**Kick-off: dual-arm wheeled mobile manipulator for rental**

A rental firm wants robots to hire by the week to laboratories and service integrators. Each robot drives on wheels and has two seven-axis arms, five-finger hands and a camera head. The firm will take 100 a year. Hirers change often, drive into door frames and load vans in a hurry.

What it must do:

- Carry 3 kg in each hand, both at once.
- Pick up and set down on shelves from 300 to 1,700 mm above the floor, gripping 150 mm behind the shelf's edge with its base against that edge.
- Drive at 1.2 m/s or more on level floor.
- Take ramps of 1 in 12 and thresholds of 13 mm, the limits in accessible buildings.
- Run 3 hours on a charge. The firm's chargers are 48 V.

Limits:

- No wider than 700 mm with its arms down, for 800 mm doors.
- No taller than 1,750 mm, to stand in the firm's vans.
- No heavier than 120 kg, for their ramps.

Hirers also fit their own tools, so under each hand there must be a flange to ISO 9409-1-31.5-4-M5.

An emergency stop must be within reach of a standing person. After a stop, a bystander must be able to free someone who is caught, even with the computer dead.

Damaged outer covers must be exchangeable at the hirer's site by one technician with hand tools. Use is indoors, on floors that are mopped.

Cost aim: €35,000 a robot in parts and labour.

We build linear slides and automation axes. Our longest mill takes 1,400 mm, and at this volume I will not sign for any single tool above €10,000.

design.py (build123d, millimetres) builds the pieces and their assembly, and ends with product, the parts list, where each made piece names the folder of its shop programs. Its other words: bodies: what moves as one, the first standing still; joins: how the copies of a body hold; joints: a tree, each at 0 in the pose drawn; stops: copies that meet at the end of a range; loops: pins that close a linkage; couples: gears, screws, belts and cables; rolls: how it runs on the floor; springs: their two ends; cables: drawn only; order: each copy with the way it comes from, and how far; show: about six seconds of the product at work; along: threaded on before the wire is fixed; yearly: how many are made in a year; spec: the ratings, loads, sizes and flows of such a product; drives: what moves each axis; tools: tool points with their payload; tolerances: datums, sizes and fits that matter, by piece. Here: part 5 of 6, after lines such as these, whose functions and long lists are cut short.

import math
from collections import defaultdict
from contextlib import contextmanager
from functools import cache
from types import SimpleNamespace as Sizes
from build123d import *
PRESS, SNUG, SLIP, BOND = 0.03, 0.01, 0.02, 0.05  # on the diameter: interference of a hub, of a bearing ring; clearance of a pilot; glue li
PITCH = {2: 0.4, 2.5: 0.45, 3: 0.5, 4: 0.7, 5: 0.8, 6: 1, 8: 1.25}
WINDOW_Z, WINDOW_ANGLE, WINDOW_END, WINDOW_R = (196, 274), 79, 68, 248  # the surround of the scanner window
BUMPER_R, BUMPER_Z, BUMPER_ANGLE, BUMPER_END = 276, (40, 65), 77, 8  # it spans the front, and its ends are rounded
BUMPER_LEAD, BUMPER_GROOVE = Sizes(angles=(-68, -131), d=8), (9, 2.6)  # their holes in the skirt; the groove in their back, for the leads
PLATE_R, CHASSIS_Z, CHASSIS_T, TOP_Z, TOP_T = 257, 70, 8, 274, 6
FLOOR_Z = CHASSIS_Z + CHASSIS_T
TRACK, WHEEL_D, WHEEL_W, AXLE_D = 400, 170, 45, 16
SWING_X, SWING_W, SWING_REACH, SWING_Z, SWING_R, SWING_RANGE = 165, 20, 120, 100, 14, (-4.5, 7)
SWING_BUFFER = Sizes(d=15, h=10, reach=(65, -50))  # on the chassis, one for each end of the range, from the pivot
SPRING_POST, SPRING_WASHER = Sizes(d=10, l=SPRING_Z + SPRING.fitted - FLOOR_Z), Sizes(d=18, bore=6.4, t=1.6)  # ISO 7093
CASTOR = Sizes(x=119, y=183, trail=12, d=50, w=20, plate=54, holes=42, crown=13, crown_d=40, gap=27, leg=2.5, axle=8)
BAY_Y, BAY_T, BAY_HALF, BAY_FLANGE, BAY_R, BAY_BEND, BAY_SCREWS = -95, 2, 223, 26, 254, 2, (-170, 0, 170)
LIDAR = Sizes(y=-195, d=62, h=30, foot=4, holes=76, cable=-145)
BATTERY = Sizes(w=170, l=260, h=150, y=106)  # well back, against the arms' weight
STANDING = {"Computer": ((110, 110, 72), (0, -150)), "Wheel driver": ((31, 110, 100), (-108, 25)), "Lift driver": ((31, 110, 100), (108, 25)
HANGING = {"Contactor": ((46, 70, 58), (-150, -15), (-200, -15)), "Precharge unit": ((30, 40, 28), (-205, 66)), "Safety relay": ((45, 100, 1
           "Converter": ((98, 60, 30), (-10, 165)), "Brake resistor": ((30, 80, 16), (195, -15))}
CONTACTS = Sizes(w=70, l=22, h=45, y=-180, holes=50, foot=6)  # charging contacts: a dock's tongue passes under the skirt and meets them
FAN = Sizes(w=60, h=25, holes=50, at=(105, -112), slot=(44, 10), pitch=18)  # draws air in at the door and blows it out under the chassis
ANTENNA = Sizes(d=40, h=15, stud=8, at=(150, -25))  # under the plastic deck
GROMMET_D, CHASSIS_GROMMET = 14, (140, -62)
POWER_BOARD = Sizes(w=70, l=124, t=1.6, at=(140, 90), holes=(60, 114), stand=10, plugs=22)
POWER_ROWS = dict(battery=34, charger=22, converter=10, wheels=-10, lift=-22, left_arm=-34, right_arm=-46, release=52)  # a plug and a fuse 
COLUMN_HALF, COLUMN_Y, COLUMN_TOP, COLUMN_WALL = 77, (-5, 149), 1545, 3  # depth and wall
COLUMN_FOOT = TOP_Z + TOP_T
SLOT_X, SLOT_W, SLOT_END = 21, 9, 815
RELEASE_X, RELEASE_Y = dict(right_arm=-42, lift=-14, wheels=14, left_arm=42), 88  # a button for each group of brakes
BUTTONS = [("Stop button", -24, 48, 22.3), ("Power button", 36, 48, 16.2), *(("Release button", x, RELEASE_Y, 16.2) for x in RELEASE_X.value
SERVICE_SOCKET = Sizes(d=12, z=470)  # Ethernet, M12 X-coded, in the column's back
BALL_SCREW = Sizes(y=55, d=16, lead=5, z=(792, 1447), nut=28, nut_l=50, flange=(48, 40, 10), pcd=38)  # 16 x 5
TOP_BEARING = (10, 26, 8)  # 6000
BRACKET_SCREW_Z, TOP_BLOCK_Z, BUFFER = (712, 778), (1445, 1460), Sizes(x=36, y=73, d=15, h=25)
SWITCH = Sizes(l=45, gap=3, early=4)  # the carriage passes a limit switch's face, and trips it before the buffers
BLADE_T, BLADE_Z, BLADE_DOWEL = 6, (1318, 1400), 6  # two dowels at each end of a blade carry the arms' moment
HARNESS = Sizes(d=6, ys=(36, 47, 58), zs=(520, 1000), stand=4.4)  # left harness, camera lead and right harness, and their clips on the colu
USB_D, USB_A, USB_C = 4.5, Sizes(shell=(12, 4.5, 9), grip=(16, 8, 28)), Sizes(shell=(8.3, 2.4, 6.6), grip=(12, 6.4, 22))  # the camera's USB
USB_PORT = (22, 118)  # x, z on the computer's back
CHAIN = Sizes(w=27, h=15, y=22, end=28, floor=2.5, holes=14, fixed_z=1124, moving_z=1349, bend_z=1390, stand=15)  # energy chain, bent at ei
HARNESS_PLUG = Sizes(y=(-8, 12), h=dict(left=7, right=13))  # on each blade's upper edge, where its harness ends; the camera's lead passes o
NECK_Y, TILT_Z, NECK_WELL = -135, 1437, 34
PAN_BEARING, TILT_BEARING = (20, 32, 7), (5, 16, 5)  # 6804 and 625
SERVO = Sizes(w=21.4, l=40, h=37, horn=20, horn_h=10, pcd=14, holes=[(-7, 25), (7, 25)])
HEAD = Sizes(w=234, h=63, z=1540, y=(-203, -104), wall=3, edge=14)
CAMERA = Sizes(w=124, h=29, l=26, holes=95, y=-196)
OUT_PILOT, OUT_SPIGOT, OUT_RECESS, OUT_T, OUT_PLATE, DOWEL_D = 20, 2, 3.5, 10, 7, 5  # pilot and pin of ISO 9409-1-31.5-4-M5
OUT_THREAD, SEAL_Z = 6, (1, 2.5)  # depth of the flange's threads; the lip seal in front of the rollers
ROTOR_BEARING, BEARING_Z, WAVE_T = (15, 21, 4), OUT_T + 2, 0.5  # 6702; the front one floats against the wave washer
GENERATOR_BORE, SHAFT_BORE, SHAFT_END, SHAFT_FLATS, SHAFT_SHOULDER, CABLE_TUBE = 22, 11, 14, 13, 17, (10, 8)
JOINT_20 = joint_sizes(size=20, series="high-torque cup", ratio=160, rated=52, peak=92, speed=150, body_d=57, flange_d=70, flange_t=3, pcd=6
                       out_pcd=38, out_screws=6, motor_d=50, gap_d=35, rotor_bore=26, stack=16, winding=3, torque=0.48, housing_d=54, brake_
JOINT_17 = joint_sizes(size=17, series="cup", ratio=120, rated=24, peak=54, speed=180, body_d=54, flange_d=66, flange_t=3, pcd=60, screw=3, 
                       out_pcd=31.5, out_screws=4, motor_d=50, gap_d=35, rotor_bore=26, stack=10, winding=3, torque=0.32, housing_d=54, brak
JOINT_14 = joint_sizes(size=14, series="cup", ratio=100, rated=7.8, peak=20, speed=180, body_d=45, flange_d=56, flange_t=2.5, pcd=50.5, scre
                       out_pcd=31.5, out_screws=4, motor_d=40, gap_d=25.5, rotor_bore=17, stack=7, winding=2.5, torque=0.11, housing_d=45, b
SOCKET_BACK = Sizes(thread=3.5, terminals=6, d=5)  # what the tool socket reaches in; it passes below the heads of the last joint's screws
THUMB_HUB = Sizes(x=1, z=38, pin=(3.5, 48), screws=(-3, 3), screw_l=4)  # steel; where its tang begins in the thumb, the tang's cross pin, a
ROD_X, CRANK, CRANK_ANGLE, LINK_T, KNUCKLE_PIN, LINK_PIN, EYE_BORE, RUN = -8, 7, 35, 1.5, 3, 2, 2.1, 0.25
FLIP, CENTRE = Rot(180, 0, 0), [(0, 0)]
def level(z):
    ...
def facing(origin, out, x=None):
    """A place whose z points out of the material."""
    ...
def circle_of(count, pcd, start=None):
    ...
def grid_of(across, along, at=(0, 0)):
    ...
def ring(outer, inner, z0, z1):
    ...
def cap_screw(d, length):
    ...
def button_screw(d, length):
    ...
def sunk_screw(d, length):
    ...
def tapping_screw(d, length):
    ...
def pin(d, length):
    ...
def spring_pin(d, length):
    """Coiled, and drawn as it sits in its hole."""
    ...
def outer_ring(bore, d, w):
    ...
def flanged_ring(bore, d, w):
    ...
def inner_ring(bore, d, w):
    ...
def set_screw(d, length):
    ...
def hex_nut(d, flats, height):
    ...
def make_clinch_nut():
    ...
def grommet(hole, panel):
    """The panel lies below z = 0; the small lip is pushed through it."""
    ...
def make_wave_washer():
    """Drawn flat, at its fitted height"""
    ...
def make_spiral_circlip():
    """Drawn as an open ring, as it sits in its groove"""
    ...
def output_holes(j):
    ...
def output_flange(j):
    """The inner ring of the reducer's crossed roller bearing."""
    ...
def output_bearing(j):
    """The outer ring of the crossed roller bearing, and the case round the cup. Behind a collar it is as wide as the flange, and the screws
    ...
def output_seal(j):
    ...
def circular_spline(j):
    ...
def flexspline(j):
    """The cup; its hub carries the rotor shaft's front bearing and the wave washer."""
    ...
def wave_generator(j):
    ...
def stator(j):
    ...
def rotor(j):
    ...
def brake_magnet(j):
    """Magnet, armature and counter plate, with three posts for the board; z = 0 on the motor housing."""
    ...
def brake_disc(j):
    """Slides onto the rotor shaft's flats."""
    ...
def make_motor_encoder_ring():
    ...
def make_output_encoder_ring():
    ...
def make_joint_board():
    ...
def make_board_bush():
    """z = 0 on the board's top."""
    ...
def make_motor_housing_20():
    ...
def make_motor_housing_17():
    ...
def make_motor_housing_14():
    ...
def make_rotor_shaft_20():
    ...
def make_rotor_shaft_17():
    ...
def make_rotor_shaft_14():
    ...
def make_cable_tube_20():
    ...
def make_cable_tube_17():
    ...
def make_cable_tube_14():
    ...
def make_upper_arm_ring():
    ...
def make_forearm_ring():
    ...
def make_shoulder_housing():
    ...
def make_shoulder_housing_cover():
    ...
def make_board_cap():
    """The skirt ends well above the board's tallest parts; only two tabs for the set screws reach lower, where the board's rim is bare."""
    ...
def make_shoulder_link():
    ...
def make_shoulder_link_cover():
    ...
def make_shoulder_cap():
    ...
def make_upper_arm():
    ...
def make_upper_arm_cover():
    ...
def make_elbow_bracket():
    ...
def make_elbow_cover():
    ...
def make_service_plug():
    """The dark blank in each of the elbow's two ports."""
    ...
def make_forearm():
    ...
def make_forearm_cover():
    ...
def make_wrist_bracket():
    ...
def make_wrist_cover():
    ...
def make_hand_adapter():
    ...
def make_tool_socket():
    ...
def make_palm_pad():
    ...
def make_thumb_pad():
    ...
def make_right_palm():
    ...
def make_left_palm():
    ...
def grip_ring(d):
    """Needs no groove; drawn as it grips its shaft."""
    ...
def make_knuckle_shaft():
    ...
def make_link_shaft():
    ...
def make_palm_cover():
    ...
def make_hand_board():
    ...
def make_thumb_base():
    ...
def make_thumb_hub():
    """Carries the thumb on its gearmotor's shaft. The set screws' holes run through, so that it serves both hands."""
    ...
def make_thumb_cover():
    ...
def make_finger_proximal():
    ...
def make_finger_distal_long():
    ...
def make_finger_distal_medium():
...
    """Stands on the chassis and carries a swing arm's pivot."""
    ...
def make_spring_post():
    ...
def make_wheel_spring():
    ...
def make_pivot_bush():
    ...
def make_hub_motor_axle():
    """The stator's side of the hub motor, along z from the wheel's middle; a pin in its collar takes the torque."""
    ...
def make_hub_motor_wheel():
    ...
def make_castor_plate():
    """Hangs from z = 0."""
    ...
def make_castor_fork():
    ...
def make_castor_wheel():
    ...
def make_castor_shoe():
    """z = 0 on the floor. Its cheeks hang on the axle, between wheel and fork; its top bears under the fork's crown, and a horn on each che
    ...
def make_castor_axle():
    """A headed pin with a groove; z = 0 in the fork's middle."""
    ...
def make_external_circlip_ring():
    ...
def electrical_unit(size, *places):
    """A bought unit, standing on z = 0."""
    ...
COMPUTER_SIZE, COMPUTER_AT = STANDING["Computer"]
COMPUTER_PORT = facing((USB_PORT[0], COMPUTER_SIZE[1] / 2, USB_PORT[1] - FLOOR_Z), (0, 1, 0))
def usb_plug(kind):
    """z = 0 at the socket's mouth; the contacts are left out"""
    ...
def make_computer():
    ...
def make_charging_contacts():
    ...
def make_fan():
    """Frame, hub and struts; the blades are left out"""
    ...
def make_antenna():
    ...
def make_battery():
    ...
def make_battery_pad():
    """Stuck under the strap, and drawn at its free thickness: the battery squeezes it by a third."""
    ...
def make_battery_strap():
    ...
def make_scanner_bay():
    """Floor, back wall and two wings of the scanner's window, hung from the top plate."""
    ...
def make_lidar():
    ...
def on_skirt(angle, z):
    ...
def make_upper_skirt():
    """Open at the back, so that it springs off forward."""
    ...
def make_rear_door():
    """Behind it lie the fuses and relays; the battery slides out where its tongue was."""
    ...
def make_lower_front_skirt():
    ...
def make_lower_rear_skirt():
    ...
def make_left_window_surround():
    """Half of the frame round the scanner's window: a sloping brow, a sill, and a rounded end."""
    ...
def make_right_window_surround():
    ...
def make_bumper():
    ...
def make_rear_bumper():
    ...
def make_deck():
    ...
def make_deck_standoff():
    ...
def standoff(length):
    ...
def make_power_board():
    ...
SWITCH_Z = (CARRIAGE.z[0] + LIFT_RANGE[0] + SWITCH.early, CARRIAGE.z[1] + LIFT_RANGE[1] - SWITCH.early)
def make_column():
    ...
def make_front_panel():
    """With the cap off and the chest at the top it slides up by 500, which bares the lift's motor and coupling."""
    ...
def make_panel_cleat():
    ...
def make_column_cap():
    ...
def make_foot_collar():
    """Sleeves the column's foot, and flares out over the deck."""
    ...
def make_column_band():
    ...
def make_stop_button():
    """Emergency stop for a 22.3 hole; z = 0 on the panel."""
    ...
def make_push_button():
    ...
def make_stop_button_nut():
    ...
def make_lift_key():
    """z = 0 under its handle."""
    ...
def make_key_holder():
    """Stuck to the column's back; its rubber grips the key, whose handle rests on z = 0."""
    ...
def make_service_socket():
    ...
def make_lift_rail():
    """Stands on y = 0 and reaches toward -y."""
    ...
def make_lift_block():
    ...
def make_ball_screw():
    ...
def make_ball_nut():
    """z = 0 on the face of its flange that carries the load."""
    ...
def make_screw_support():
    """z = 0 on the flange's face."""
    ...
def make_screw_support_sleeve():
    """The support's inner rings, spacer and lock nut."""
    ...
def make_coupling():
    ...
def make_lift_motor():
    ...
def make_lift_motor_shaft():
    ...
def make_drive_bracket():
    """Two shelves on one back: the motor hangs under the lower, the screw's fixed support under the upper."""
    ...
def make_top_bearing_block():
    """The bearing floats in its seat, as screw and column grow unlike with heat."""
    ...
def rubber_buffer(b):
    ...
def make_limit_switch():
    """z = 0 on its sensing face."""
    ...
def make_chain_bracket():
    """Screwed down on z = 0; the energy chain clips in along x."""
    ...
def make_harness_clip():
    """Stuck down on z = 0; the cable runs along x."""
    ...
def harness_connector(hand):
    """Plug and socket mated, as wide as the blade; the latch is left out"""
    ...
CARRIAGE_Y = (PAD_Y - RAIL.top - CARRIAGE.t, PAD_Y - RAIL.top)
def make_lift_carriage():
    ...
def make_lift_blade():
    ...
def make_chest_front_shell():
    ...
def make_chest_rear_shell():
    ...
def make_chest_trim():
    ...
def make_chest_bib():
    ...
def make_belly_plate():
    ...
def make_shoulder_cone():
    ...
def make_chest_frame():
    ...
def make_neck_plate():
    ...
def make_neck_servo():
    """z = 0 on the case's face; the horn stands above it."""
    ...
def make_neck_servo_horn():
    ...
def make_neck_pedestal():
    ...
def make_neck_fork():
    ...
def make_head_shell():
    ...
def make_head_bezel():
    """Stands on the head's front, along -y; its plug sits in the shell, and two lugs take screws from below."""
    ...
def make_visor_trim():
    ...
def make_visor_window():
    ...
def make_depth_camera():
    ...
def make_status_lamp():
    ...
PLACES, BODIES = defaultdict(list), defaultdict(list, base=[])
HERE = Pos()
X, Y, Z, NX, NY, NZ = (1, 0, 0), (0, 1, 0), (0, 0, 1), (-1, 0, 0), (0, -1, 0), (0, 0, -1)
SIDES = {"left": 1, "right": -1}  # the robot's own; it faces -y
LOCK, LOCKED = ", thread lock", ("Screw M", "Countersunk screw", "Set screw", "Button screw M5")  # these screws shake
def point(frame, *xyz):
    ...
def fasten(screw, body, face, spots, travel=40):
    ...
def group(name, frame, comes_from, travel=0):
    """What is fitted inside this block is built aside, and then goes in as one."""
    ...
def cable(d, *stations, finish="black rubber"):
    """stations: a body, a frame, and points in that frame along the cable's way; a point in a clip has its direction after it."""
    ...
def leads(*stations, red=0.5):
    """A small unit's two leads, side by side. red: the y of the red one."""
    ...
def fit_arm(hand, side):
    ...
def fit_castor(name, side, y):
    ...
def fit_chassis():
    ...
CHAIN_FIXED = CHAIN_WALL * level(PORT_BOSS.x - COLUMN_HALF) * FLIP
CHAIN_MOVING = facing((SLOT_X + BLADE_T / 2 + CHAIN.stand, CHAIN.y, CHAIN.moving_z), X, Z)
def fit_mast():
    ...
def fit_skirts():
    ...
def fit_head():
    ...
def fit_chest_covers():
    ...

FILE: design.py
# Supply rails
#   48 V, fuse 30 A: battery > power board > two contactors in series > drive rail; charging contacts on a fuse of 15 A. The stop button drops both contactors,
#     the precharge unit and the neck's 12 V through the safety relay, and every brake closes. The relay reads both mirror contacts, and takes the computer's
#     start signal only if neither has welded; the precharge unit then fills the drive rail's capacitors before the contactors close.
#     The lidar's field and the bumper stop the wheels by the driver's safe stop input; the rail stays on, and the robot can back away.
#     At full speed the field is 2.5 m long: 0.8 to the fingertips held ahead, 0.3 while it answers, and 1.3 to stop.
#     The wheel driver ramps at 0.5 m/s2 and drives with 10 N m a wheel. The robot takes ramps and sills forward, with its elbows in, at 0.7 m/s; full speed is for floor that it has mapped as level.
#     It backs at 0.3 m/s, and with its arms out it creeps at 0.3 m/s and 7 N m a wheel.
#   Safety relay: inputs 1, 2 stop button; 3, 4 lidar; 5, 6 the bumpers; 7, 8 mirror contacts; 9 start.
#     Outputs 1, 2 a contactor each; 3 precharge unit; 4 the neck's 12 V; 5, 6 the wheel driver's safe stop.
#   48 V release rail, fuse 4 A, ahead of the contactors: > the stop button's third contact, closed only while it is latched > four hold-to-release buttons. One feeds the release
#     input of the wheel driver, one that of the lift driver, and one each the release core of an arm, 1 A, from which every joint board feeds its brake's coil through a diode.
#     This needs no computer, relay or controller, and reaches no motor. The joint boards short their motors' windings while the drive rail is dead, which slows a freed arm, but it must be held.
#     The freed lift sinks slowly against its own shorted windings, and the lift key raises it.
#   48 V drive rail: fuse 20 A > wheel driver > hub motors, their encoders and brakes; fuse 15 A > lift driver > lift motor, encoder, brake, limit switches,
#     and the brake resistor; a fuse of 10 A for each arm > its harness, 2 x 1 mm2 > arm cable, 1.5 mm2 a pole in three cores on three pins, 12 A, with CAN on a plug of its own > seven joint boards,
#     each of which drives its motor and brake and reads its two encoders > hand board > 12 V, 2 A and the serial bus, a plug of four cores each > five finger actuators,
#     and the thumb's gearmotor; a five-way plug > the tool socket, behind a fuse of 0.5 A. Shoulder and elbow lifting the rated load at full speed take 8.7 A.
#   12 V, 15 A: fuse 7.5 A > converter, which the power button switches > safety relay and computer; from the computer to lidar and fan.
#   Left harness, 5 ways: the left arm's 48 V pair, release core and CAN pair. Right harness, 9 ways: the same for the right arm, and the neck's 12 V pair and servo bus pair.
#   The camera has its own shielded USB 3 lead, unbroken from the computer through the energy chain. The lamps take 5 V from the camera.
#   A cable of several cores is drawn as one, most plugs are left out, and the energy chain is drawn as a round sleeve
def lay_cables():
    px, py = POWER_BOARD.at
    board, red = TOP_Z - POWER_BOARD.stand - 14, "red plastic"
    plug = {user: (px - POWER_BOARD.plugs, py + y, board) for user, y in POWER_ROWS.items()}
    for dy, finish in ((0, red), (-12, "black rubber")):
        cable(5, ("base", HERE, (60, 180 + dy, FLOOR_Z + BATTERY.h), (72, 177 + dy, 238), (114 + dy, 152, 236), (px - POWER_BOARD.plugs + 3 + 0.6 * dy, py + POWER_ROWS["battery"], board)), finish=finish)  # battery
    gx, gy = CHASSIS_GROMMET
    cable(4, ("base", HERE, (CONTACTS.w / 2, CONTACTS.y, 60), (58, -155, 60), (66, -86, 60), (gx - 18, gy, 54, X), (gx, gy, 68, Z), (gx, gy, 90, Z), (146, -20, 180), (146, 96, 205), (130, 112, 232), plug["charger"]), finish=red)  # charging contacts
    for dy, end in ((0, [(-120, 42, 244), (-145, 20, 240)]), (12, [(-135, 50, 232), (-180, 40, 228), (-195, 20, 228)])):
        cable(5, ("base", HERE, (px + POWER_BOARD.plugs, py - 3.6 + 0.6 * dy, board), (150, 72 + dy, 230), (110, 56 + dy, 228), (80, 50 + dy, 246), (-90, 45 + dy, 246), *end), finish=red)  # to the contactors and back
    cable(5, ("base", HERE, (-155, -15, 216, NZ), (-175, -15, 197, NX), (-195, -15, 216, Z)), finish=red)  # from one contactor to the other
    cable(4, ("base", HERE, plug["converter"], (102, 108, 240), (85, 135, 250), (39, 160, 256)), finish=red)  # converter
    cable(5, ("base", HERE, plug["lift"], (126, 62, 236), (122, 47, 212), (108, 45, FLOOR_Z + 100)), finish=red)  # lift driver
    cable(5, ("base", HERE, plug["wheels"], (104, 83, 239), (70, 86, 240), (-85, 80, 238), (-105, 68, 215), (-108, 65, FLOOR_Z + 100)), finish=red)  # wheel driver
    cable(3, ("base", HERE, (108, -5, FLOOR_Z + 100), (135, -10, 225), (180, -15, 262)))  # brake resistor
    cable(4, ("base", HERE, (-59, 160, 256), (-96, 140, 236), (-96, 95, 195), (-92, -30, 190), (-90, -64, 186), (-68, -80, 160), (-35, -95, 125)))  # computer's supply
    cable(4, ("base", HERE, (-59, 175, 256), (-95, 165, 254), (-127.5, 140, 254)))  # safety relay's supply
    for dx, end in ((0, -160), (-6, -185)):
        cable(3, ("base", HERE, (-160 + dx, 62, 252), (end, 20, 252)))  # a contactor's coil and mirror contact
    cable(2, ("base", HERE, (-172.5, 80, 256), (-182, 78, 257), (-190, 76, 258)))  # precharge unit's coil
    for start, end in ((-208, -206), (-200, -168)):
        cable(2, ("base", HERE, (start, 46, 260), (end, 20, 244)), finish=red)  # precharge unit, across the contactors
    cable(4, ("base", HERE, (-25, -95, 140), (-66, -78, 168), (-90, -64, 194), (-92, -30, 198), (-94, 84, 206), (-110, 106, 228), (-127.5, 110, 242)))  # start signal, the lidar's field outputs, and the neck's 12 V
    cable(3, ("base", HERE, (-140, 100, 164, NZ), (-128, 97, 146), (-112, 80, 140)))  # safe stop
    for angle, way in zip(BUMPER_LEAD.angles, ([(-gx - 8, gy - 22, 54), (-165, -104, 53), (-205, -104, 53)], [(-gx + 18, gy + 14, 54), (-118, 40, 56), (-172, 140, 53)])):
        cable(3, ("base", HERE, (-150, 62, 190), (-148, -20, 170), (-gx, gy, 90, NZ), (-gx, gy, 68, NZ), *way), ("base", on_skirt(angle, sum(BUMPER_Z) / 2), (0, 0, -10, Z), (0, 0, 3, Z)))  # the two bumpers, in series
    cable(4, ("base", HERE, (0, LIDAR.y + LIDAR.d / 2, WINDOW_Z[0] + 12), (0, LIDAR.cable - 4, WINDOW_Z[0] + 9), (0, LIDAR.cable, WINDOW_Z[0] - 10), (0, -140, FLOOR_Z + 72)))  # lidar
    leads(("base", HERE, (55, FAN.at[1], FLOOR_Z + 20), (FAN.at[0] - FAN.w / 2, FAN.at[1], FLOOR_Z + 10)))  # fan
    cable(2, ("base", HERE, (*ANTENNA.at, COLUMN_FOOT - 10, NZ), (135, -30, 240), (85, -36, 205), (55, -70, 160), (40, -95, 140)))  # antenna
    for side in (1, -1):
        cable(3, ("base", HERE, (side * 30, -95, 105), (side * 50, -78, 108), (side * 82, -68, 110), (side * 93, -54, 112), (side * 96, -38, 112), (side * 104, -30, 112)))  # CAN to the two drivers
    (hole_x, hole_y), (duct_x, duct_y) = HARNESS_HOLES[1], DUCT_HOLE
    cable(7, ("base", HERE, (108, 20, FLOOR_Z + 100), (96, 18, 235), (52, 18, 252), (hole_x - 3, hole_y - 3, 290), (46, 40, 520), (44, 52, 575), (30, BALL_SCREW.y, 596)), finish="orange plastic")  # lift motor, brake and encoder
    for dx, z in zip((-2, 2), SWITCH_Z):
        cable(3, ("base", HERE, (0, CARRIAGE_Y[1] + SWITCH.gap + SWITCH.l, z, Y), (4, 140, z - 12, NZ), (40 + 2 * dx, 134, z - 150, NZ), *((duct_x + dx, duct_y - 2.5, height, NZ) for height in (330, 268)),
                  (75 + dx, 112, 246), (104 + dx, 90, 220), (108 + dx, 74, FLOOR_Z + 100)))  # limit switch
    cable(5, ("base", HERE, (0, COLUMN_Y[1] - 8, SERVICE_SOCKET.z, NY), (4, 125, SERVICE_SOCKET.z - 17, NZ), *((duct_x, duct_y + 2, height, NZ) for height in (330, 270)), (46, 105, 251), (20, 0, 244), (8, -64, 228), (4, -76, 165), (0, -95, 135)))  # service socket
    (_, stop_x, stop_y, _), (_, power_x, power_y, _) = BUTTONS[:2]
    cable(4, ("base", HERE, (stop_x, stop_y, COLUMN_TOP - 43), (-30, 58, 1490), (-60, 74, 1478), (-68, 76, 1440, NZ), (-68, 76, 460, NZ), (-hole_x - 3, hole_y + 6, 300, NZ), (-hole_x - 6, hole_y + 9, 262), (-90, 60, 256), (-127.5, 90, 254)), finish="yellow plastic")
    terminals = [(x, RELEASE_Y, COLUMN_TOP - 22) for x in RELEASE_X.values()]
    cable(2, ("base", HERE, (stop_x, stop_y + 11, COLUMN_TOP - 36, Y), (*terminals[1], Z)), finish=red)  # the stop button's third contact
    for (x0, y, z), (x1, _, _) in zip(terminals, terminals[1:]):
        cable(3, ("base", HERE, (x0 + 3, y, z, NZ), ((x0 + x1) / 2, y, z - 11, X), (x1 - 3, y, z, Z)), finish=red)  # the loom loops from one release button to the next
    cable(4, ("base", HERE, (*terminals[0], NZ), (-68, RELEASE_Y, 1470, NZ), (-68, RELEASE_Y, 460, NZ), (-hole_x + 3, hole_y + 6, 300, NZ), (-hole_x + 3, hole_y + 6, 272, NZ),
              (-28, 60, 256), (50, 116, 238), (92, 146, 236), plug["release"]), finish=red)  # release loom: the feed, and a core back from each button
    for user in RELEASE_X:
        x, y, z = plug[user]
        cable(1, ("base", HERE, plug["release"], (x + 8, plug["release"][1] - 8, z - 3), (x + 8, y + 8, z - 3), plug[user]), finish=red)  # each release core goes on in its user's supply cable
    cable(3, ("base", HERE, (power_x, power_y, COLUMN_TOP - 22), (44, 50, 1500), (66, 54, 1470), (67, 55, 700), (56, 46, 350), (hole_x + 5, hole_y + 3, 285, NZ), (hole_x + 8, hole_y + 8, 262), (62, 50, 257), (64, 130, 258), (39, 150, 258)))
    # Both harnesses and the camera's lead climb the column's wall and cross the lift's stroke in the energy chain
    rise, fall = (point(bracket_place, 0, 0, CHAIN.h / 2)[0] for bracket_place in (CHAIN_FIXED, CHAIN_MOVING))
    entry, outlet, bend = CHAIN.fixed_z - CHAIN.end / 2, CHAIN.moving_z - CHAIN.end / 2, 3 * HARNESS.d

    def chain(y, start):
        return (rise, y, start, Z), (rise, y, CHAIN.bend_z, Z), ((rise + fall) / 2, y, CHAIN.bend_z + (fall - rise) / 2, X), (fall, y, CHAIN.bend_z, NZ)

    cable(CHAIN.h, ("base", HERE, *chain(CHAIN.y, entry + CHAIN.end)), ("carriage", HERE, (fall, CHAIN.y, outlet + CHAIN.end, NZ)), finish="black plastic")

    def climb(k, dx, dy):
        """From the top plate's grommet to the carriage, as the chain's first, second or third cable."""
        y, clip_y, wall = CHAIN.y + (k - 1) * 6.5, HARNESS.ys[k], COLUMN_WALL - COLUMN_HALF + HARNESS.stand
        return (("base", HERE, *((dx - hole_x, hole_y + dy, z, Z) for z in (272, 290)), (-50, clip_y - 8, 400), *((wall, clip_y, z, Z) for z in HARNESS.zs), (-52, (clip_y + y) / 2 + 3, entry - 55), *chain(y, entry)),
                ("carriage", HERE, (fall, y, outlet, NZ), (fall + (k - 1) * 6.5, y + bend, outlet - bend - 2, Y), (fall, y + 2 * bend, outlet, Z)))

    top, over = BLADE_Z[1], BLADE_Z[1] + HARNESS_PLUG.h["left"] + 3.5
    cable(HARNESS.d, ("base", HERE, plug["left_arm"], (98, 40, 238), (50, 28, 238), (-22, 20, 248)), *climb(0, -3.5, -1), ("carriage", HERE, (42, 51, 1380), (31, 38, top + 2), (SLOT_X, HARNESS_PLUG.y[1], top + 3.5, NY)))
    cable(HARNESS.d, ("base", HERE, plug["right_arm"], (94, 28, 240), (50, 2, 241), (-16, 12, 246)), *climb(2, 3.5, -1),
          ("carriage", HERE, (45, 63, 1390), (33, 55, 1415), (14, 41, 1423), (-16, 35, 1421), (-SLOT_X, HARNESS_PLUG.y[1], top + 7, NY)))
    for dx, user in ((0, "right_arm"), (-6, "left_arm")):
        cable(4, ("base", HERE, (dx - 10, -95, 135, Y), (dx - 10, -74, 160), (dx - 8, -66, 222), (40 + dx, -30 - dx, 250), (92 + dx, 30 - 2 * dx, 252), plug[user]))  # CAN joins each harness at its plug, and the neck's supply and bus the right one
    cable(USB_D, ("base", Pos(*COMPUTER_AT, FLOOR_Z) * COMPUTER_PORT, (0, 0, USB_A.grip[2], Z)), ("base", HERE, (USB_PORT[0], -45, 145, Z), (-28, -38, 228), (-40, 0, 252)), *climb(1, 0, -7),
          ("carriage", HERE, (46, 57, 1388), (35, 45, over), *((SLOT_X, y, over, NY) for y in (HARNESS_PLUG.y[1], -30)), (10, -80, 1411), (0, -103, 1416)),
          ("neck", HERE, (0, -116, 1436)), ("head", HERE, (0, NECK_Y + 8, 1455), (0, NECK_Y + 6, 1480), (0, NECK_Y + 6, HEAD.z - 19, Z), (0, CAMERA.y + CAMERA.l + USB_C.grip[2], HEAD.z, NY)))  # camera
    cable(2, ("carriage", HERE, (-SLOT_X, HARNESS_PLUG.y[0], BLADE_Z[1] + 3), (-SLOT_X, -30, BLADE_Z[1] + 3), (-40, -56, 1398), (-40, -76, 1390), (-32, -90, 1374), (-12, -96, 1366), (0, NECK_Y + SERVO.l - SERVO.w / 2, 1364)))  # pan servo
    cable(2, ("carriage", HERE, (SERVO.w / 2, -115, 1364), (32, -108, 1372), (41, -104, 1398), (22, -104, 1411)), ("neck", HERE, (4, -114, 1418), (0, NECK_Y + SERVO.w / 2, 1420)))  # tilt servo
    for side in (1, -1):
        leads(("head", HERE, (side * 20, CAMERA.y + CAMERA.l, HEAD.z - 10), (side * 60, -158, HEAD.z - 14), (side * 92, -185, HEAD.z - 4), (side * (HEAD.w / 2 - 10), HEAD.y[0] + 10, HEAD.z)))  # lamps


def lay_out():
    fit_chassis()
    with group("mast", HERE, Z, 200):
        fit_mast()
    fasten("Screw M6x18", "base", level(CHASSIS_Z) * FLIP * Rot(0, 0, 180), POST_HOLES, 25)
    fit_skirts()
    for hand, side in SIDES.items():
        fit_castor(f"{hand} front", side, -CASTOR.y)
        fit_castor(f"{hand} rear", side, CASTOR.y)
    fit_head()
    for hand, side in SIDES.items():
        fit_arm(hand, side)
    fit_chest_covers()
    lay_cables()


def copies(piece, shape):
    return [place * shape for place in PLACES[piece]]


lay_out()

if __name__ == "__main__":
    assembly = Compound(children=[
        *copies("Chassis plate", make_chassis_plate()),  # Chassis plate
        *copies("Counterweight", make_counterweight()),  # Counterweight
        *copies("Countersunk screw M6x20, thread lock", sunk_screw(6, 20)),  # Countersunk screw M6x20, thread lock
        *copies("Skirt cleat", make_skirt_cleat()),  # Skirt cleat
        *copies("Castor plate", make_castor_plate()),  # Castor plate
        *copies("Castor fork", make_castor_fork()),  # Castor fork
        *copies("Castor wheel", make_castor_wheel()),  # Castor wheel
        *copies("Castor shoe", make_castor_shoe()),  # Castor shoe
        *copies("Castor axle", make_castor_axle()),  # Castor axle
        *copies("Circlip 8", make_external_circlip_ring()),  # Circlip 8
        *copies("Button screw M5x10, thread lock", button_screw(5, 10)),  # Button screw M5x10, thread lock
        *copies("Swing arm", make_swing_arm()),  # Swing arm
        *copies("Pivot bush", make_pivot_bush()),  # Pivot bush
        *copies("Hub motor axle", make_hub_motor_axle()),  # Hub motor axle
        *copies("Hub motor wheel", make_hub_motor_wheel()),  # Hub motor wheel
        *copies("Axle nut", hex_nut(14, 21, 8)),  # Axle nut
        *copies("Swing clevis", make_swing_clevis()),  # Swing clevis
        *copies("Swing buffer", rubber_buffer(SWING_BUFFER)),  # Swing buffer
        *copies("Spring post", make_spring_post()),  # Spring post
        *copies("Wheel spring", make_wheel_spring()),  # Wheel spring
        *copies("Large washer 6", ring(SPRING_WASHER.d, SPRING_WASHER.bore, 0, SPRING_WASHER.t)),  # Large washer 6
        *copies("Pin 10x40", pin(10, 40)),  # Pin 10x40
        *copies("Set screw M4x10, thread lock", set_screw(4, 10)),  # Set screw M4x10, thread lock
        *copies("Screw M6x16, thread lock", cap_screw(6, 16)),  # Screw M6x16, thread lock
        *copies("Chassis grommet", grommet(GROMMET_D, CHASSIS_T)),  # Chassis grommet
        *copies("Fan", make_fan()),  # Fan
        *copies("Screw M4x30, thread lock", cap_screw(4, 30)),  # Screw M4x30, thread lock
        *copies("Computer", make_computer()),  # Computer
        *copies("Screw M4x8, thread lock", cap_screw(4, 8)),  # Screw M4x8, thread lock
        *copies("Wheel driver", electrical_unit(*STANDING["Wheel driver"])),  # Wheel driver
        *copies("Lift driver", electrical_unit(*STANDING["Lift driver"])),  # Lift driver
        *copies("Charging contacts", make_charging_contacts()),  # Charging contacts
        *copies("Screw M4x12, thread lock", cap_screw(4, 12)),  # Screw M4x12, thread lock
        *copies("Screw M5x8, thread lock", cap_screw(5, 8)),  # Screw M5x8, thread lock
        *copies("Battery", make_battery()),  # Battery
        *copies("Battery strap", make_battery_strap()),  # Battery strap
        *copies("Battery pad", make_battery_pad()),  # Battery pad
        *copies("Top plate", make_top_plate()),  # Top plate
        *copies("Harness grommet", grommet(HARNESS_D, TOP_T)),  # Harness grommet
        *copies("Duct grommet", grommet(GROMMET_D, TOP_T)),  # Duct grommet
        *copies("Antenna", make_antenna()),  # Antenna
        *copies("Post", make_post()),  # Post
        *copies("Screw M6x18, thread lock", cap_screw(6, 18)),  # Screw M6x18, thread lock
        *copies("Contactor", electrical_unit(*HANGING["Contactor"])),  # Contactor
        *copies("Precharge unit", electrical_unit(*HANGING["Precharge unit"])),  # Precharge unit
        *copies("Safety relay", electrical_unit(*HANGING["Safety relay"])),  # Safety relay
        *copies("Converter", electrical_unit(*HANGING["Converter"])),  # Converter
        *copies("Brake resistor", electrical_unit(*HANGING["Brake resistor"])),  # Brake resistor
        *copies("Board standoff", standoff(POWER_BOARD.stand)),  # Board standoff
        *copies("Power board", make_power_board()),  # Power board
        *copies("Screw M3x6, thread lock", cap_screw(3, 6)),  # Screw M3x6, thread lock
        *copies("Scanner bay", make_scanner_bay()),  # Scanner bay
        *copies("Clinch nut M3", make_clinch_nut()),  # Clinch nut M3
        *copies("Lidar grommet", grommet(GROMMET_D, BAY_T)),  # Lidar grommet
        *copies("Lidar", make_lidar()),  # Lidar
        *copies("Button screw M3x8", button_screw(3, 8)),  # Button screw M3x8
        *copies("Button screw M4x8", button_screw(4, 8)),  # Button screw M4x8
        *copies("Deck standoff", make_deck_standoff()),  # Deck standoff
        *copies("Deck", make_deck()),  # Deck
        *copies("Column", make_column()),  # Column
        *copies("Harness clip", make_harness_clip()),  # Harness clip
        *copies("Left harness connector", harness_connector("left")),  # Left harness connector
        *copies("Right harness connector", harness_connector("right")),  # Right harness connector
        *copies("USB-A plug", usb_plug(USB_A)),  # USB-A plug
        *copies("USB-C plug", usb_plug(USB_C)),  # USB-C plug
        *copies("Chain bracket", make_chain_bracket()),  # Chain bracket
        *copies("Countersunk screw M3x25, thread lock", sunk_screw(3, 25)),  # Countersunk screw M3x25, thread lock
        *copies("Nut M3", hex_nut(3, 5.5, 2.4)),  # Nut M3
        *copies("Chain standoff", standoff(CHAIN.stand)),  # Chain standoff
        *copies("Service socket", make_service_socket()),  # Service socket
        *copies("Key holder", make_key_holder()),  # Key holder
        *copies("Lift key", make_lift_key()),  # Lift key
        *copies("Lift rail", make_lift_rail()),  # Lift rail
        *copies("Screw M4x18, thread lock", cap_screw(4, 18)),  # Screw M4x18, thread lock
        *copies("Drive bracket", make_drive_bracket()),  # Drive bracket
        *copies("Screw support", make_screw_support()),  # Screw support
        *copies("Screw support sleeve", make_screw_support_sleeve()),  # Screw support sleeve
        *copies("Screw M4x14, thread lock", cap_screw(4, 14)),  # Screw M4x14, thread lock
        *copies("Lift buffer", rubber_buffer(BUFFER)),  # Lift buffer
        *copies("Limit switch", make_limit_switch()),  # Limit switch
        *copies("Thin nut M8x1", hex_nut(8, 13, 4)),  # Thin nut M8x1
        *copies("Coupling", make_coupling()),  # Coupling
        *copies("Lift motor", make_lift_motor()),  # Lift motor
        *copies("Lift motor shaft", make_lift_motor_shaft()),  # Lift motor shaft
        *copies("Screw M5x18, thread lock", cap_screw(5, 18)),  # Screw M5x18, thread lock
        *copies("Chest frame", make_chest_frame()),  # Chest frame
        *copies("Lift blade", make_lift_blade()),  # Lift blade
        *copies("Dowel 6x50", pin(6, 50)),  # Dowel 6x50
        *copies("Neck plate", make_neck_plate()),  # Neck plate
        *copies("Bearing 6804 outer ring", outer_ring(*PAN_BEARING)),  # Bearing 6804 outer ring
        *copies("Bearing 6804 inner ring", inner_ring(*PAN_BEARING)),  # Bearing 6804 inner ring
        *copies("Neck servo", make_neck_servo()),  # Neck servo
        *copies("Neck servo horn", make_neck_servo_horn()),  # Neck servo horn
        *copies("Screw M2.5x14, thread lock", cap_screw(2.5, 14)),  # Screw M2.5x14, thread lock
        *copies("Neck pedestal", make_neck_pedestal()),  # Neck pedestal
        *copies("Screw M2.5x12, thread lock", cap_screw(2.5, 12)),  # Screw M2.5x12, thread lock
        *copies("Screw M2.5x8, thread lock", cap_screw(2.5, 8)),  # Screw M2.5x8, thread lock
        *copies("Bearing 625 outer ring", outer_ring(*TILT_BEARING)),  # Bearing 625 outer ring
        *copies("Bearing 625 inner ring", inner_ring(*TILT_BEARING)),  # Bearing 625 inner ring
        *copies("Screw M5x20, thread lock", cap_screw(5, 20)),  # Screw M5x20, thread lock
        *copies("Chest rear shell", make_chest_rear_shell()),  # Chest rear shell
        *copies("Lift carriage", make_lift_carriage()),  # Lift carriage
        *copies("Lift block", make_lift_block()),  # Lift block
        *copies("Screw M4x10, thread lock", cap_screw(4, 10)),  # Screw M4x10, thread lock
        *copies("Ball screw", make_ball_screw()),  # Ball screw
        *copies("Ball nut", make_ball_nut()),  # Ball nut
        *copies("Set screw M5x8, thread lock", set_screw(5, 8)),  # Set screw M5x8, thread lock
        *copies("Set screw M5x10, thread lock", set_screw(5, 10)),  # Set screw M5x10, thread lock
        *copies("Bearing 6000 outer ring", outer_ring(*TOP_BEARING)),  # Bearing 6000 outer ring
        *copies("Bearing 6000 inner ring", inner_ring(*TOP_BEARING)),  # Bearing 6000 inner ring
        *copies("Top bearing block", make_top_bearing_block()),  # Top bearing block
        *copies("Front panel", make_front_panel()),  # Front panel
        *copies("Column cap", make_column_cap()),  # Column cap
        *copies("Panel cleat", make_panel_cleat()),  # Panel cleat
        *copies("Stop button", make_stop_button()),  # Stop button
        *copies("Stop button nut", make_stop_button_nut()),  # Stop button nut
        *copies("Power button", make_push_button()),  # Power button
        *copies("Power button nut", hex_nut(16, 20, 4)),  # Power button nut
        *copies("Release button", make_push_button()),  # Release button
        *copies("Release button nut", hex_nut(16, 20, 4)),  # Release button nut
        *copies("Button screw M8x20", button_screw(8, 20)),  # Button screw M8x20
        *copies("Column band", make_column_band()),  # Column band
        *copies("Foot collar", make_foot_collar()),  # Foot collar
        *copies("Screw M8x25, thread lock", cap_screw(8, 25)),  # Screw M8x25, thread lock
        *copies("Upper skirt", make_upper_skirt()),  # Upper skirt
        *copies("Button screw M4x12", button_screw(4, 12)),  # Button screw M4x12
        *copies("Lower front skirt", make_lower_front_skirt()),  # Lower front skirt
        *copies("Lower rear skirt", make_lower_rear_skirt()),  # Lower rear skirt
        *copies("Rear door", make_rear_door()),  # Rear door
        *copies("Left window surround", make_left_window_surround()),  # Left window surround
        *copies("Right window surround", make_right_window_surround()),  # Right window surround
        *copies("Bumper", make_bumper()),  # Bumper
        *copies("Rear bumper", make_rear_bumper()),  # Rear bumper
        *copies("Head shell", make_head_shell()),  # Head shell
        *copies("Depth camera", make_depth_camera()),  # Depth camera
        *copies("Status lamp", make_status_lamp()),  # Status lamp

        *copies("Head bezel", make_head_bezel()),  # Head bezel
        *copies("Tapping screw 2.2x6.5", tapping_screw(2.2, 6.5)),  # Tapping screw 2.2x6.5
        *copies("Visor trim", make_visor_trim()),  # Visor trim
        *copies("Visor window", make_visor_window()),  # Visor window
        *copies("Neck fork", make_neck_fork()),  # Neck fork
        *copies("Tapping screw 2.9x9.5", tapping_screw(2.9, 9.5)),  # Tapping screw 2.9x9.5
        *copies("Pin 5x28", pin(5, 28)),  # Pin 5x28
        *copies("Motor housing 20", make_motor_housing_20()),  # Motor housing 20
        *copies("Motor stator 20", stator(JOINT_20)),  # Motor stator 20
        *copies("Wave washer", make_wave_washer()),  # Wave washer
        *copies("Rotor shaft 20", make_rotor_shaft_20()),  # Rotor shaft 20
        *copies("Motor rotor 20", rotor(JOINT_20)),  # Motor rotor 20
        *copies("Bearing 6702 outer ring", outer_ring(*ROTOR_BEARING)),  # Bearing 6702 outer ring
        *copies("Bearing 6702 inner ring", inner_ring(*ROTOR_BEARING)),  # Bearing 6702 inner ring
        *copies("Bearing F6702 outer ring", flanged_ring(*ROTOR_BEARING)),  # Bearing F6702 outer ring
        *copies("Bearing F6702 inner ring", inner_ring(*ROTOR_BEARING)),  # Bearing F6702 inner ring
        *copies("Spiral circlip 15", make_spiral_circlip()),  # Spiral circlip 15
        *copies("Circular spline 20", circular_spline(JOINT_20)),  # Circular spline 20
        *copies("Output bearing 20", output_bearing(JOINT_20)),  # Output bearing 20
        *copies("Output seal 20", output_seal(JOINT_20)),  # Output seal 20
        *copies("Wave generator 20", wave_generator(JOINT_20)),  # Wave generator 20
        *copies("Flexspline 20", flexspline(JOINT_20)),  # Flexspline 20
        *copies("Output flange 20", output_flange(JOINT_20)),  # Output flange 20
        *copies("Brake magnet 50", brake_magnet(JOINT_20)),  # Brake magnet 50
        *copies("Brake disc 50", brake_disc(JOINT_20)),  # Brake disc 50
        *copies("Screw M2x10, thread lock", cap_screw(2, 10)),  # Screw M2x10, thread lock
        *copies("Motor encoder ring", make_motor_encoder_ring()),  # Motor encoder ring
        *copies("Cable tube 20", make_cable_tube_20()),  # Cable tube 20
        *copies("Output encoder ring", make_output_encoder_ring()),  # Output encoder ring
        *copies("Joint driver board", make_joint_board()),  # Joint driver board
        *copies("Board bush", make_board_bush()),  # Board bush
        *copies("Screw M2x16, thread lock", cap_screw(2, 16)),  # Screw M2x16, thread lock
        *copies("Screw M2x18, thread lock", cap_screw(2, 18)),  # Screw M2x18, thread lock
        *copies("Screw M3x16, thread lock", cap_screw(3, 16)),  # Screw M3x16, thread lock
        *copies("Screw M3x40, thread lock", cap_screw(3, 40)),  # Screw M3x40, thread lock
        *copies("Dowel 5x10", pin(5, 10)),  # Dowel 5x10
        *copies("Shoulder cone", make_shoulder_cone()),  # Shoulder cone
        *copies("Set screw M3x5, thread lock", set_screw(3, 5)),  # Set screw M3x5, thread lock
        *copies("Shoulder link", make_shoulder_link()),  # Shoulder link
        *copies("Screw M5x12, thread lock", cap_screw(5, 12)),  # Screw M5x12, thread lock
        *copies("Screw M5x16, thread lock", cap_screw(5, 16)),  # Screw M5x16, thread lock
        *copies("Shoulder cap", make_shoulder_cap()),  # Shoulder cap
        *copies("Screw M2x6, thread lock", cap_screw(2, 6)),  # Screw M2x6, thread lock
        *copies("Shoulder housing", make_shoulder_housing()),  # Shoulder housing
        *copies("Motor housing 17", make_motor_housing_17()),  # Motor housing 17
        *copies("Motor stator 17", stator(JOINT_17)),  # Motor stator 17
        *copies("Rotor shaft 17", make_rotor_shaft_17()),  # Rotor shaft 17
        *copies("Motor rotor 17", rotor(JOINT_17)),  # Motor rotor 17
        *copies("Circular spline 17", circular_spline(JOINT_17)),  # Circular spline 17
        *copies("Output bearing 17", output_bearing(JOINT_17)),  # Output bearing 17
        *copies("Output seal 17", output_seal(JOINT_17)),  # Output seal 17
        *copies("Wave generator 17", wave_generator(JOINT_17)),  # Wave generator 17
        *copies("Flexspline 17", flexspline(JOINT_17)),  # Flexspline 17
        *copies("Output flange 17", output_flange(JOINT_17)),  # Output flange 17
        *copies("Cable tube 17", make_cable_tube_17()),  # Cable tube 17
        *copies("Upper arm ring", make_upper_arm_ring()),  # Upper arm ring
        *copies("Shoulder housing cover", make_shoulder_housing_cover()),  # Shoulder housing cover
        *copies("Shoulder link cover", make_shoulder_link_cover()),  # Shoulder link cover
        *copies("Upper arm", make_upper_arm()),  # Upper arm
        *copies("Upper arm cover", make_upper_arm_cover()),  # Upper arm cover
        *copies("Elbow bracket", make_elbow_bracket()),  # Elbow bracket
        *copies("Motor housing 14", make_motor_housing_14()),  # Motor housing 14
        *copies("Motor stator 14", stator(JOINT_14)),  # Motor stator 14
        *copies("Rotor shaft 14", make_rotor_shaft_14()),  # Rotor shaft 14
        *copies("Motor rotor 14", rotor(JOINT_14)),  # Motor rotor 14
        *copies("Circular spline 14", circular_spline(JOINT_14)),  # Circular spline 14
        *copies("Output bearing 14", output_bearing(JOINT_14)),  # Output bearing 14
        *copies("Output seal 14", output_seal(JOINT_14)),  # Output seal 14
        *copies("Wave generator 14", wave_generator(JOINT_14)),  # Wave generator 14
        *copies("Flexspline 14", flexspline(JOINT_14)),  # Flexspline 14
        *copies("Output flange 14", output_flange(JOINT_14)),  # Output flange 14
        *copies("Brake magnet 41", brake_magnet(JOINT_14)),  # Brake magnet 41
        *copies("Brake disc 41", brake_disc(JOINT_14)),  # Brake disc 41
        *copies("Cable tube 14", make_cable_tube_14()),  # Cable tube 14
        *copies("Screw M2x8, thread lock", cap_screw(2, 8)),  # Screw M2x8, thread lock
        *copies("Forearm ring", make_forearm_ring()),  # Forearm ring
        *copies("Board cap", make_board_cap()),  # Board cap
        *copies("Set screw M3x12, thread lock", set_screw(3, 12)),  # Set screw M3x12, thread lock
        *copies("Service plug", make_service_plug()),  # Service plug
        *copies("Elbow cover", make_elbow_cover()),  # Elbow cover
        *copies("Forearm", make_forearm()),  # Forearm
        *copies("Forearm cover", make_forearm_cover()),  # Forearm cover
        *copies("Wrist bracket", make_wrist_bracket()),  # Wrist bracket
        *copies("Wrist cover", make_wrist_cover()),  # Wrist cover
        *copies("Hand adapter", make_hand_adapter()),  # Hand adapter
        *copies("Hand pin", pin(DOWEL_D - SLIP, 10)),  # Hand pin
        *copies("Tool socket", make_tool_socket()),  # Tool socket
        *copies("Countersunk screw M5x10, thread lock", sunk_screw(5, 10)),  # Countersunk screw M5x10, thread lock
        *copies("Left palm", make_left_palm()),  # Left palm
        *copies("Thumb base", make_thumb_base()),  # Thumb base
        *copies("Thumb hub", make_thumb_hub()),  # Thumb hub
        *copies("Set screw M3x4, thread lock", set_screw(3, THUMB_HUB.screw_l)),  # Set screw M3x4, thread lock
        *copies("Finger actuator", make_finger_actuator()),  # Finger actuator
        *copies("Finger actuator rod", make_finger_actuator_rod()),  # Finger actuator rod
        *copies("Finger proximal", make_finger_proximal()),  # Finger proximal
        *copies("Thumb distal", make_thumb_distal()),  # Thumb distal
        *copies("Finger link", make_finger_link()),  # Finger link
        *copies("Spring pin 2x8", spring_pin(2, 8)),  # Spring pin 2x8
        *copies("Fingertip pad", make_fingertip_pad()),  # Fingertip pad
        *copies("Spring pin 3x16", spring_pin(3, 16)),  # Spring pin 3x16
        *copies("Spring pin 2x16", spring_pin(2, 16)),  # Spring pin 2x16
        *copies("Spring pin 3x24", spring_pin(3, 24)),  # Spring pin 3x24
        *copies("Spring pin 2x24", spring_pin(2, 24)),  # Spring pin 2x24
        *copies("Thumb cover", make_thumb_cover()),  # Thumb cover
        *copies("Thumb pad", make_thumb_pad()),  # Thumb pad
        *copies("Thumb gearmotor", make_thumb_gearmotor()),  # Thumb gearmotor
        *copies("Thumb gearmotor shaft", make_thumb_gearmotor_shaft()),  # Thumb gearmotor shaft
        *copies("Finger distal medium", make_finger_distal_medium()),  # Finger distal medium
        *copies("Finger distal long", make_finger_distal_long()),  # Finger distal long
        *copies("Finger distal short", make_finger_distal_short()),  # Finger distal short
        *copies("Knuckle shaft", make_knuckle_shaft()),  # Knuckle shaft
        *copies("Link shaft", make_link_shaft()),  # Link shaft
        *copies("Grip ring 3", grip_ring(KNUCKLE_PIN)),  # Grip ring 3
        *copies("Grip ring 2", grip_ring(LINK_PIN)),  # Grip ring 2
        *copies("Hand board", make_hand_board()),  # Hand board
        *copies("Palm cover", make_palm_cover()),  # Palm cover
        *copies("Palm pad", make_palm_pad()),  # Palm pad
        *copies("Right palm", make_right_palm()),  # Right palm
        *copies("Chest front shell", make_chest_front_shell()),  # Chest front shell
        *copies("Chest trim", make_chest_trim()),  # Chest trim
        *copies("Chest bib", make_chest_bib()),  # Chest bib
        *copies("Belly plate", make_belly_plate()),  # Belly plate
    ])


# ================================================================ the product
ALUMINIUM, CASTING, STEEL, NYLON = "aluminium 6061-T6", "aluminium A356", "mild steel S235", "PA12"  # the castings are heat-treated to T6 before they are machined
SILVER, BLACK, DARK, RED = "#c3c2cc paint", "#15151a paint", "#3d4048 paint", "#b5391a paint"
MADE = {
    (STEEL, BLACK): ["Chassis plate", "Top plate", "Counterweight", "Lift blade"],
    ("steel DC01", BLACK): ["Battery strap"],
    ("spring steel", "bright steel"): ["Wheel spring"],
    ("aluminium 5052-H32", BLACK): ["Scanner bay"],
    (ALUMINIUM, "aluminium"): ["Post", "Skirt cleat", "Panel cleat", "Deck standoff", "Swing arm", "Swing clevis", "Drive bracket", "Top bearing block", "Lift carriage", *(f"Motor housing {n}" for n in (20, 17, 14))],
    (ALUMINIUM, BLACK): ["Neck plate", "Hand adapter"],
    (ALUMINIUM, SILVER): ["Neck pedestal", "Neck fork"],
    (ALUMINIUM, RED): ["Shoulder cone", "Upper arm ring", "Forearm ring"],
    ("aluminium 6063-T6", DARK): ["Column"],
    ("aluminium 5052-H32", DARK): ["Front panel", "Column cap"],
    ("aluminium 5052-H32", SILVER): ["Upper skirt", "Lower front skirt", "Lower rear skirt", "Rear door"],
    (CASTING, "aluminium"): ["Chest frame"],
    (CASTING, SILVER): ["Shoulder link", "Shoulder housing", "Upper arm", "Elbow bracket", "Forearm", "Wrist bracket"],
    ("alloy steel 42CrMo4", "bright steel"): [f"Rotor shaft {n}" for n in (20, 17, 14)],
    ("free-cutting steel 11SMnPb30", "blackened steel"): ["Thumb hub"],
    ("stainless steel 303", "stainless steel"): ["Spring post", *(f"Cable tube {n}" for n in (20, 17, 14))],
    ("stainless steel 304", "stainless steel"): ["Finger link"],
    ("hardened shaft steel", "ground steel"): ["Knuckle shaft", "Link shaft"],
    (NYLON, SILVER): ["Left window surround", "Right window surround", "Chest front shell", "Chest rear shell", "Head shell", "Shoulder link cover", "Shoulder cap", "Shoulder housing cover",
                      "Upper arm cover", "Elbow cover", "Forearm cover", "Wrist cover", "Board cap"],
    (NYLON, BLACK): ["Foot collar", "Chest bib", "Belly plate", "Head bezel", "Service plug", "Left palm", "Right palm", "Palm cover", "Thumb base", "Thumb cover", "Finger proximal", "Thumb distal",
                     *(f"Finger distal {kind}" for kind in ("long", "medium", "short"))],
    (NYLON, RED): ["Column band", "Chest trim"],
    ("ABS", "#101014 plastic"): ["Deck"],
    ("acetal (POM)", "black plastic"): ["Castor shoe"],
    ("acrylic", "#b5391a plastic"): ["Visor trim"],
    ("acrylic", "#202226 plastic"): ["Visor window"],
    ("rubber NBR", "black rubber"): ["Fingertip pad", "Palm pad", "Thumb pad"],
    ("FR4", "green"): ["Joint driver board", "Hand board", "Power board"],
}
PIECES = {name: {"folder": name.lower().replace(" ", "_"), "material": material, "finish": finish} for (material, finish), names in MADE.items() for name in names}
PIECES["Upper skirt"]["inside"] = BLACK


def thread(face, spots, d, depth, male=False, pitch=None):
    return [{"male": male, "d": d, "pitch": pitch or PITCH[d], "from": point(face, *p, 0), "to": point(face, *p, -depth)} for p in spots]


def buy(sold_as, material, finish, *parts):
    """parts: each piece of the unit, with its grams and its threads."""
    for name, grams, *threads in parts:
        PIECES[name] = {"bought": sold_as, "material": material, "finish": finish, "grams": round(grams, 1), **({"threads": sum(threads, [])} if threads else {})}


STANDARDS = {"Screw": "ISO4762", "Button screw": "ISO7380", "Countersunk screw": "ISO10642", "Tapping screw": "TAPPING", "Set screw": "ISO4026", "Pin": "ISO2338", "Dowel": "ISO2338",
             "Nut": "ISO4032", "Thin nut": "ISO4035", "Clinch nut": "CLINCH"}
for piece in PLACES:
    kind, _, size = piece.removesuffix(LOCK).rpartition(" ")
    if kind in STANDARDS and size[-1].isdigit():
        PIECES[piece] = {"bought": f"{STANDARDS[kind]} {size}", **({"finish": "blackened steel"} if "crew" in kind else {})}

for j in (JOINT_20, JOINT_17, JOINT_14):
    n, reducer = j.size, f"strain wave reducer, {j.series} unit {j.size} with crossed roller output bearing, {j.ratio} to 1, {j.rated} N m"
    buy(reducer, "bearing steel", "blackened steel", (f"Circular spline {n}", j.grams[0]), (f"Output bearing {n}", j.grams[1]))
    buy(reducer, "bearing steel", "bright steel", (f"Flexspline {n}", j.grams[2]), (f"Wave generator {n}", j.grams[3]), (f"Output flange {n}", j.grams[4], thread(FLIP, output_holes(j), 5, OUT_THREAD)))
    buy(reducer, "rubber NBR", "black rubber", (f"Output seal {n}", 2))
    motor = f"frameless torque motor {j.motor_d} x {j.stack}, bore {j.rotor_bore}, {j.torque} N m, 48 V, {j.speed * j.ratio // 6} rpm"
    buy(motor, "laminated steel and copper", "copper", (f"Motor stator {n}", j.motor_d ** 2 * (j.stack + 8) / 490))
    buy(motor, "steel ring with neodymium magnets", "nickel", (f"Motor rotor {n}", j.motor_d ** 2 * j.stack / 720))
    buy(f"spring-applied brake {j.brake} N m, 48 V, bore {SHAFT_END} with flats, {j.brake_d} x {j.brake_h}", "steel", "zinc steel", (f"Brake magnet {j.brake_d}", j.brake_d ** 2 * j.brake_h / 290), (f"Brake disc {j.brake_d}", 7))
for name, (bore, d, w), grams in ((6702, ROTOR_BEARING, 3.4), (6804, PAN_BEARING, 18), (625, TILT_BEARING, 5), (6000, TOP_BEARING, 19)):
    buy(f"ball bearing {name}, {bore} x {d} x {w}", "bearing steel", "bright steel", (f"Bearing {name} outer ring", 0.6 * grams), (f"Bearing {name} inner ring", 0.4 * grams))
buy("ball bearing F6702, 15 x 21 x 4, with a flange of 23 x 0.8", "bearing steel", "bright steel", ("Bearing F6702 outer ring", 2.4), ("Bearing F6702 inner ring", 1.4))
buy("spiral circlip without lugs for a 15 mm shaft, light series, 0.5 thick, groove 14.5", "spring steel", "blackened steel", ("Spiral circlip 15", 0.2))
for d, length in ((2, 8), (2, 16), (2, 24), (3, 16), (3, 24)):
    buy(f"coiled spring pin {d} x {length}, ISO 8750", "spring steel", "blackened steel", (f"Spring pin {d}x{length}", d * d * length / 220))
for d in (LINK_PIN, KNUCKLE_PIN):
    buy(f"grip ring clip for a plain {d} mm shaft", "spring steel", "blackened steel", (f"Grip ring {d}", 0.1))
for name, hole, panel in (("Harness", HARNESS_D, TOP_T), ("Chassis", GROMMET_D, CHASSIS_T), ("Duct", GROMMET_D, TOP_T), ("Lidar", GROMMET_D, BAY_T)):
    buy(f"rubber grommet for a {hole} mm hole, {hole} x {hole - 4}, {panel} mm panel", "rubber", "black rubber", (f"{name} grommet", hole * (panel + 8) / 130))
buy("bearing preload wave washer 21, free height 1.5, 25 N at 0.5", "spring steel", "blackened steel", ("Wave washer", 0.2))
buy("reflective optical code disc 26 for the iC-PZ2656, on an aluminium hub, bore 14", "aluminium", "aluminium", ("Motor encoder ring", 2))
buy("magnetic encoder ring 17.6, bore 9.8, magnetised across its diameter", "neodymium magnet", "nickel", ("Output encoder ring", 2.5))
buy("rubber edge bush for an 8.6 mm hole, bore 7, 1.2 mm panel", "rubber", "black rubber", ("Board bush", 0.1))
buy("micro linear servo actuator 12 V, coreless motor, planetary gear and screw, 100 N, peak 150 N, stroke 13, with position encoder", "steel", "aluminium", ("Finger actuator", 19), ("Finger actuator rod", 3))
buy("coreless servo motor 14 mm, 12 V, with planetary gear, 0.3 N m, driver and encoder", "steel", "bright steel", ("Thumb gearmotor", 26), ("Thumb gearmotor shaft", 3))
buy("M8 panel socket, 4 poles, screwed in from the front", "brass", "blackened steel", ("Tool socket", 5, thread(HERE, CENTRE, 8, SOCKET_BACK.thread, True, 0.5)))
buy("serial-bus servo 12 V, 2 N m, with magnetic encoder", "aluminium", "black plastic", ("Neck servo", 68, thread(HERE, SERVO.holes, 2.5, 6)), ("Neck servo horn", 6, thread(level(SERVO.horn_h), circle_of(4, SERVO.pcd, 0), 2.5, 5)))
buy("stereo depth camera, USB 3, 3.5 W", "aluminium", "#303036 paint", ("Depth camera", 116, thread(facing((0, CAMERA.l, 0), Y), grid_of(CAMERA.holes, 0), 4, 6)))
buy("LED indicator lamp 8 mm, red, 5 V", "PC", "#d0305a plastic", ("Status lamp", 2))
buy("brushless hub motor wheel 170 x 45, 48 V, 250 W, 10 N m, with encoder and a spring-applied brake of 5 N m", "steel", "bright steel", ("Hub motor axle", 1500, thread(level(TRACK / 2 - SWING_X + SWING_W / 2 + 11), CENTRE, 14, 13, True, 1.5)))
buy(PIECES["Hub motor axle"]["bought"], "polyurethane on aluminium", "black rubber", ("Hub motor wheel", 1700))
buy("lock nut M14 x 1.5", "steel", "zinc steel", ("Axle nut", 14, thread(level(8), CENTRE, 14, 8, pitch=1.5)))
buy("sintered bronze bush 10 x 12 x 20", "sintered bronze", "bronze", ("Pivot bush", 5))
buy("parallel pin ISO 2338, 5 h8 x 10", "steel", "bright steel", ("Hand pin", 1.5))
buy("hexagon key 5 with T-handle, 200 long", "steel", "red plastic", ("Lift key", 50))
buy("rubber holder for a 5 mm hexagon key, self-adhesive", "rubber", "black rubber", ("Key holder", 9))
buy("self-adhesive cable clip for 6 mm, foot 25 x 7", "PA6", "black plastic", ("Harness clip", 0.5))
for hand, ways in (("Left", 6), ("Right", 12)):
    buy(f"keyed wire-to-wire connector, {ways}-way with two 10 A contacts for 1 to 1.5 mm2, on a self-adhesive foot", "PA6", "black plastic", (f"{hand} harness connector", ways / 3))
buy("USB-A plug, moulded on a shielded USB 3 lead for energy chains, 3 m", "PVC", "black plastic", ("USB-A plug", 9))
buy("USB-C plug, moulded on the other end of that USB 3 lead", "PVC", "black plastic", ("USB-C plug", 4))
buy("self-adhesive EPDM foam strip 150 x 40 x 6", "foam", "black rubber", ("Battery pad", 5))
buy("swivel castor bracket for guided vehicles, top plate 54 x 54, 27 between the legs, offset 12, 60 kg", "steel", "blackened steel", ("Castor plate", 95), ("Castor fork", 75))
buy("polyurethane wheel 50 x 20, bore 8, ball-bearing, 60 kg", "polyurethane", "black rubber", ("Castor wheel", 55))
buy("headed pin 8 x 35 with circlip groove", "steel", "blackened steel", ("Castor axle", 15))
buy("shaft circlip DIN 471 8 x 0.8, groove 7.6 x 0.9", "spring steel", "blackened steel", ("Circlip 8", 0.2))
for piece in ("Circlip 8", "Spiral circlip 15"):
    PIECES[piece]["flexible"] = True
buy("large washer ISO 7093, 6.4 x 18 x 1.6", "steel", "zinc steel", ("Large washer 6", 2.8))
buy("lithium iron phosphate battery 48 V 20 Ah, 15 cells, with protection board and thermistor", "battery pack", "#24478f plastic", ("Battery", 10000))
for name, sold_as, grams in (("Computer", "embedded computer with graphics module, 12 V, 60 W", 1580), ("Wheel driver", "dual hub motor servo driver 48 V, 2 x 15 A, CAN, with safe stop and brake release inputs", 430),
                             ("Lift driver", "servo driver 48 V, 15 A, CAN, with brake output, brake release input and dynamic brake", 380), ("Contactor", "DC contactor 48 V, 50 A, coil 12 V, with mirror contact", 240),
                             ("Safety relay", "configurable safety controller 12 V, 45 wide, 16 inputs, 8 separately switched outputs of 4 A", 280), ("Converter", "DC converter 48 V to 12 V, 180 W, with remote on and off", 320),
                             ("Precharge unit", "precharge relay with 47 ohm resistor, 48 V, coil 12 V", 60), ("Brake resistor", "braking resistor 10 ohm, 50 W", 70)):
    buy(sold_as, "aluminium", "#2b2d33 paint", (name, grams))
buy("docking charge contacts, 2 poles, 48 V, 20 A, with blocking diode", "brass in nylon", "black plastic", ("Charging contacts", 80))
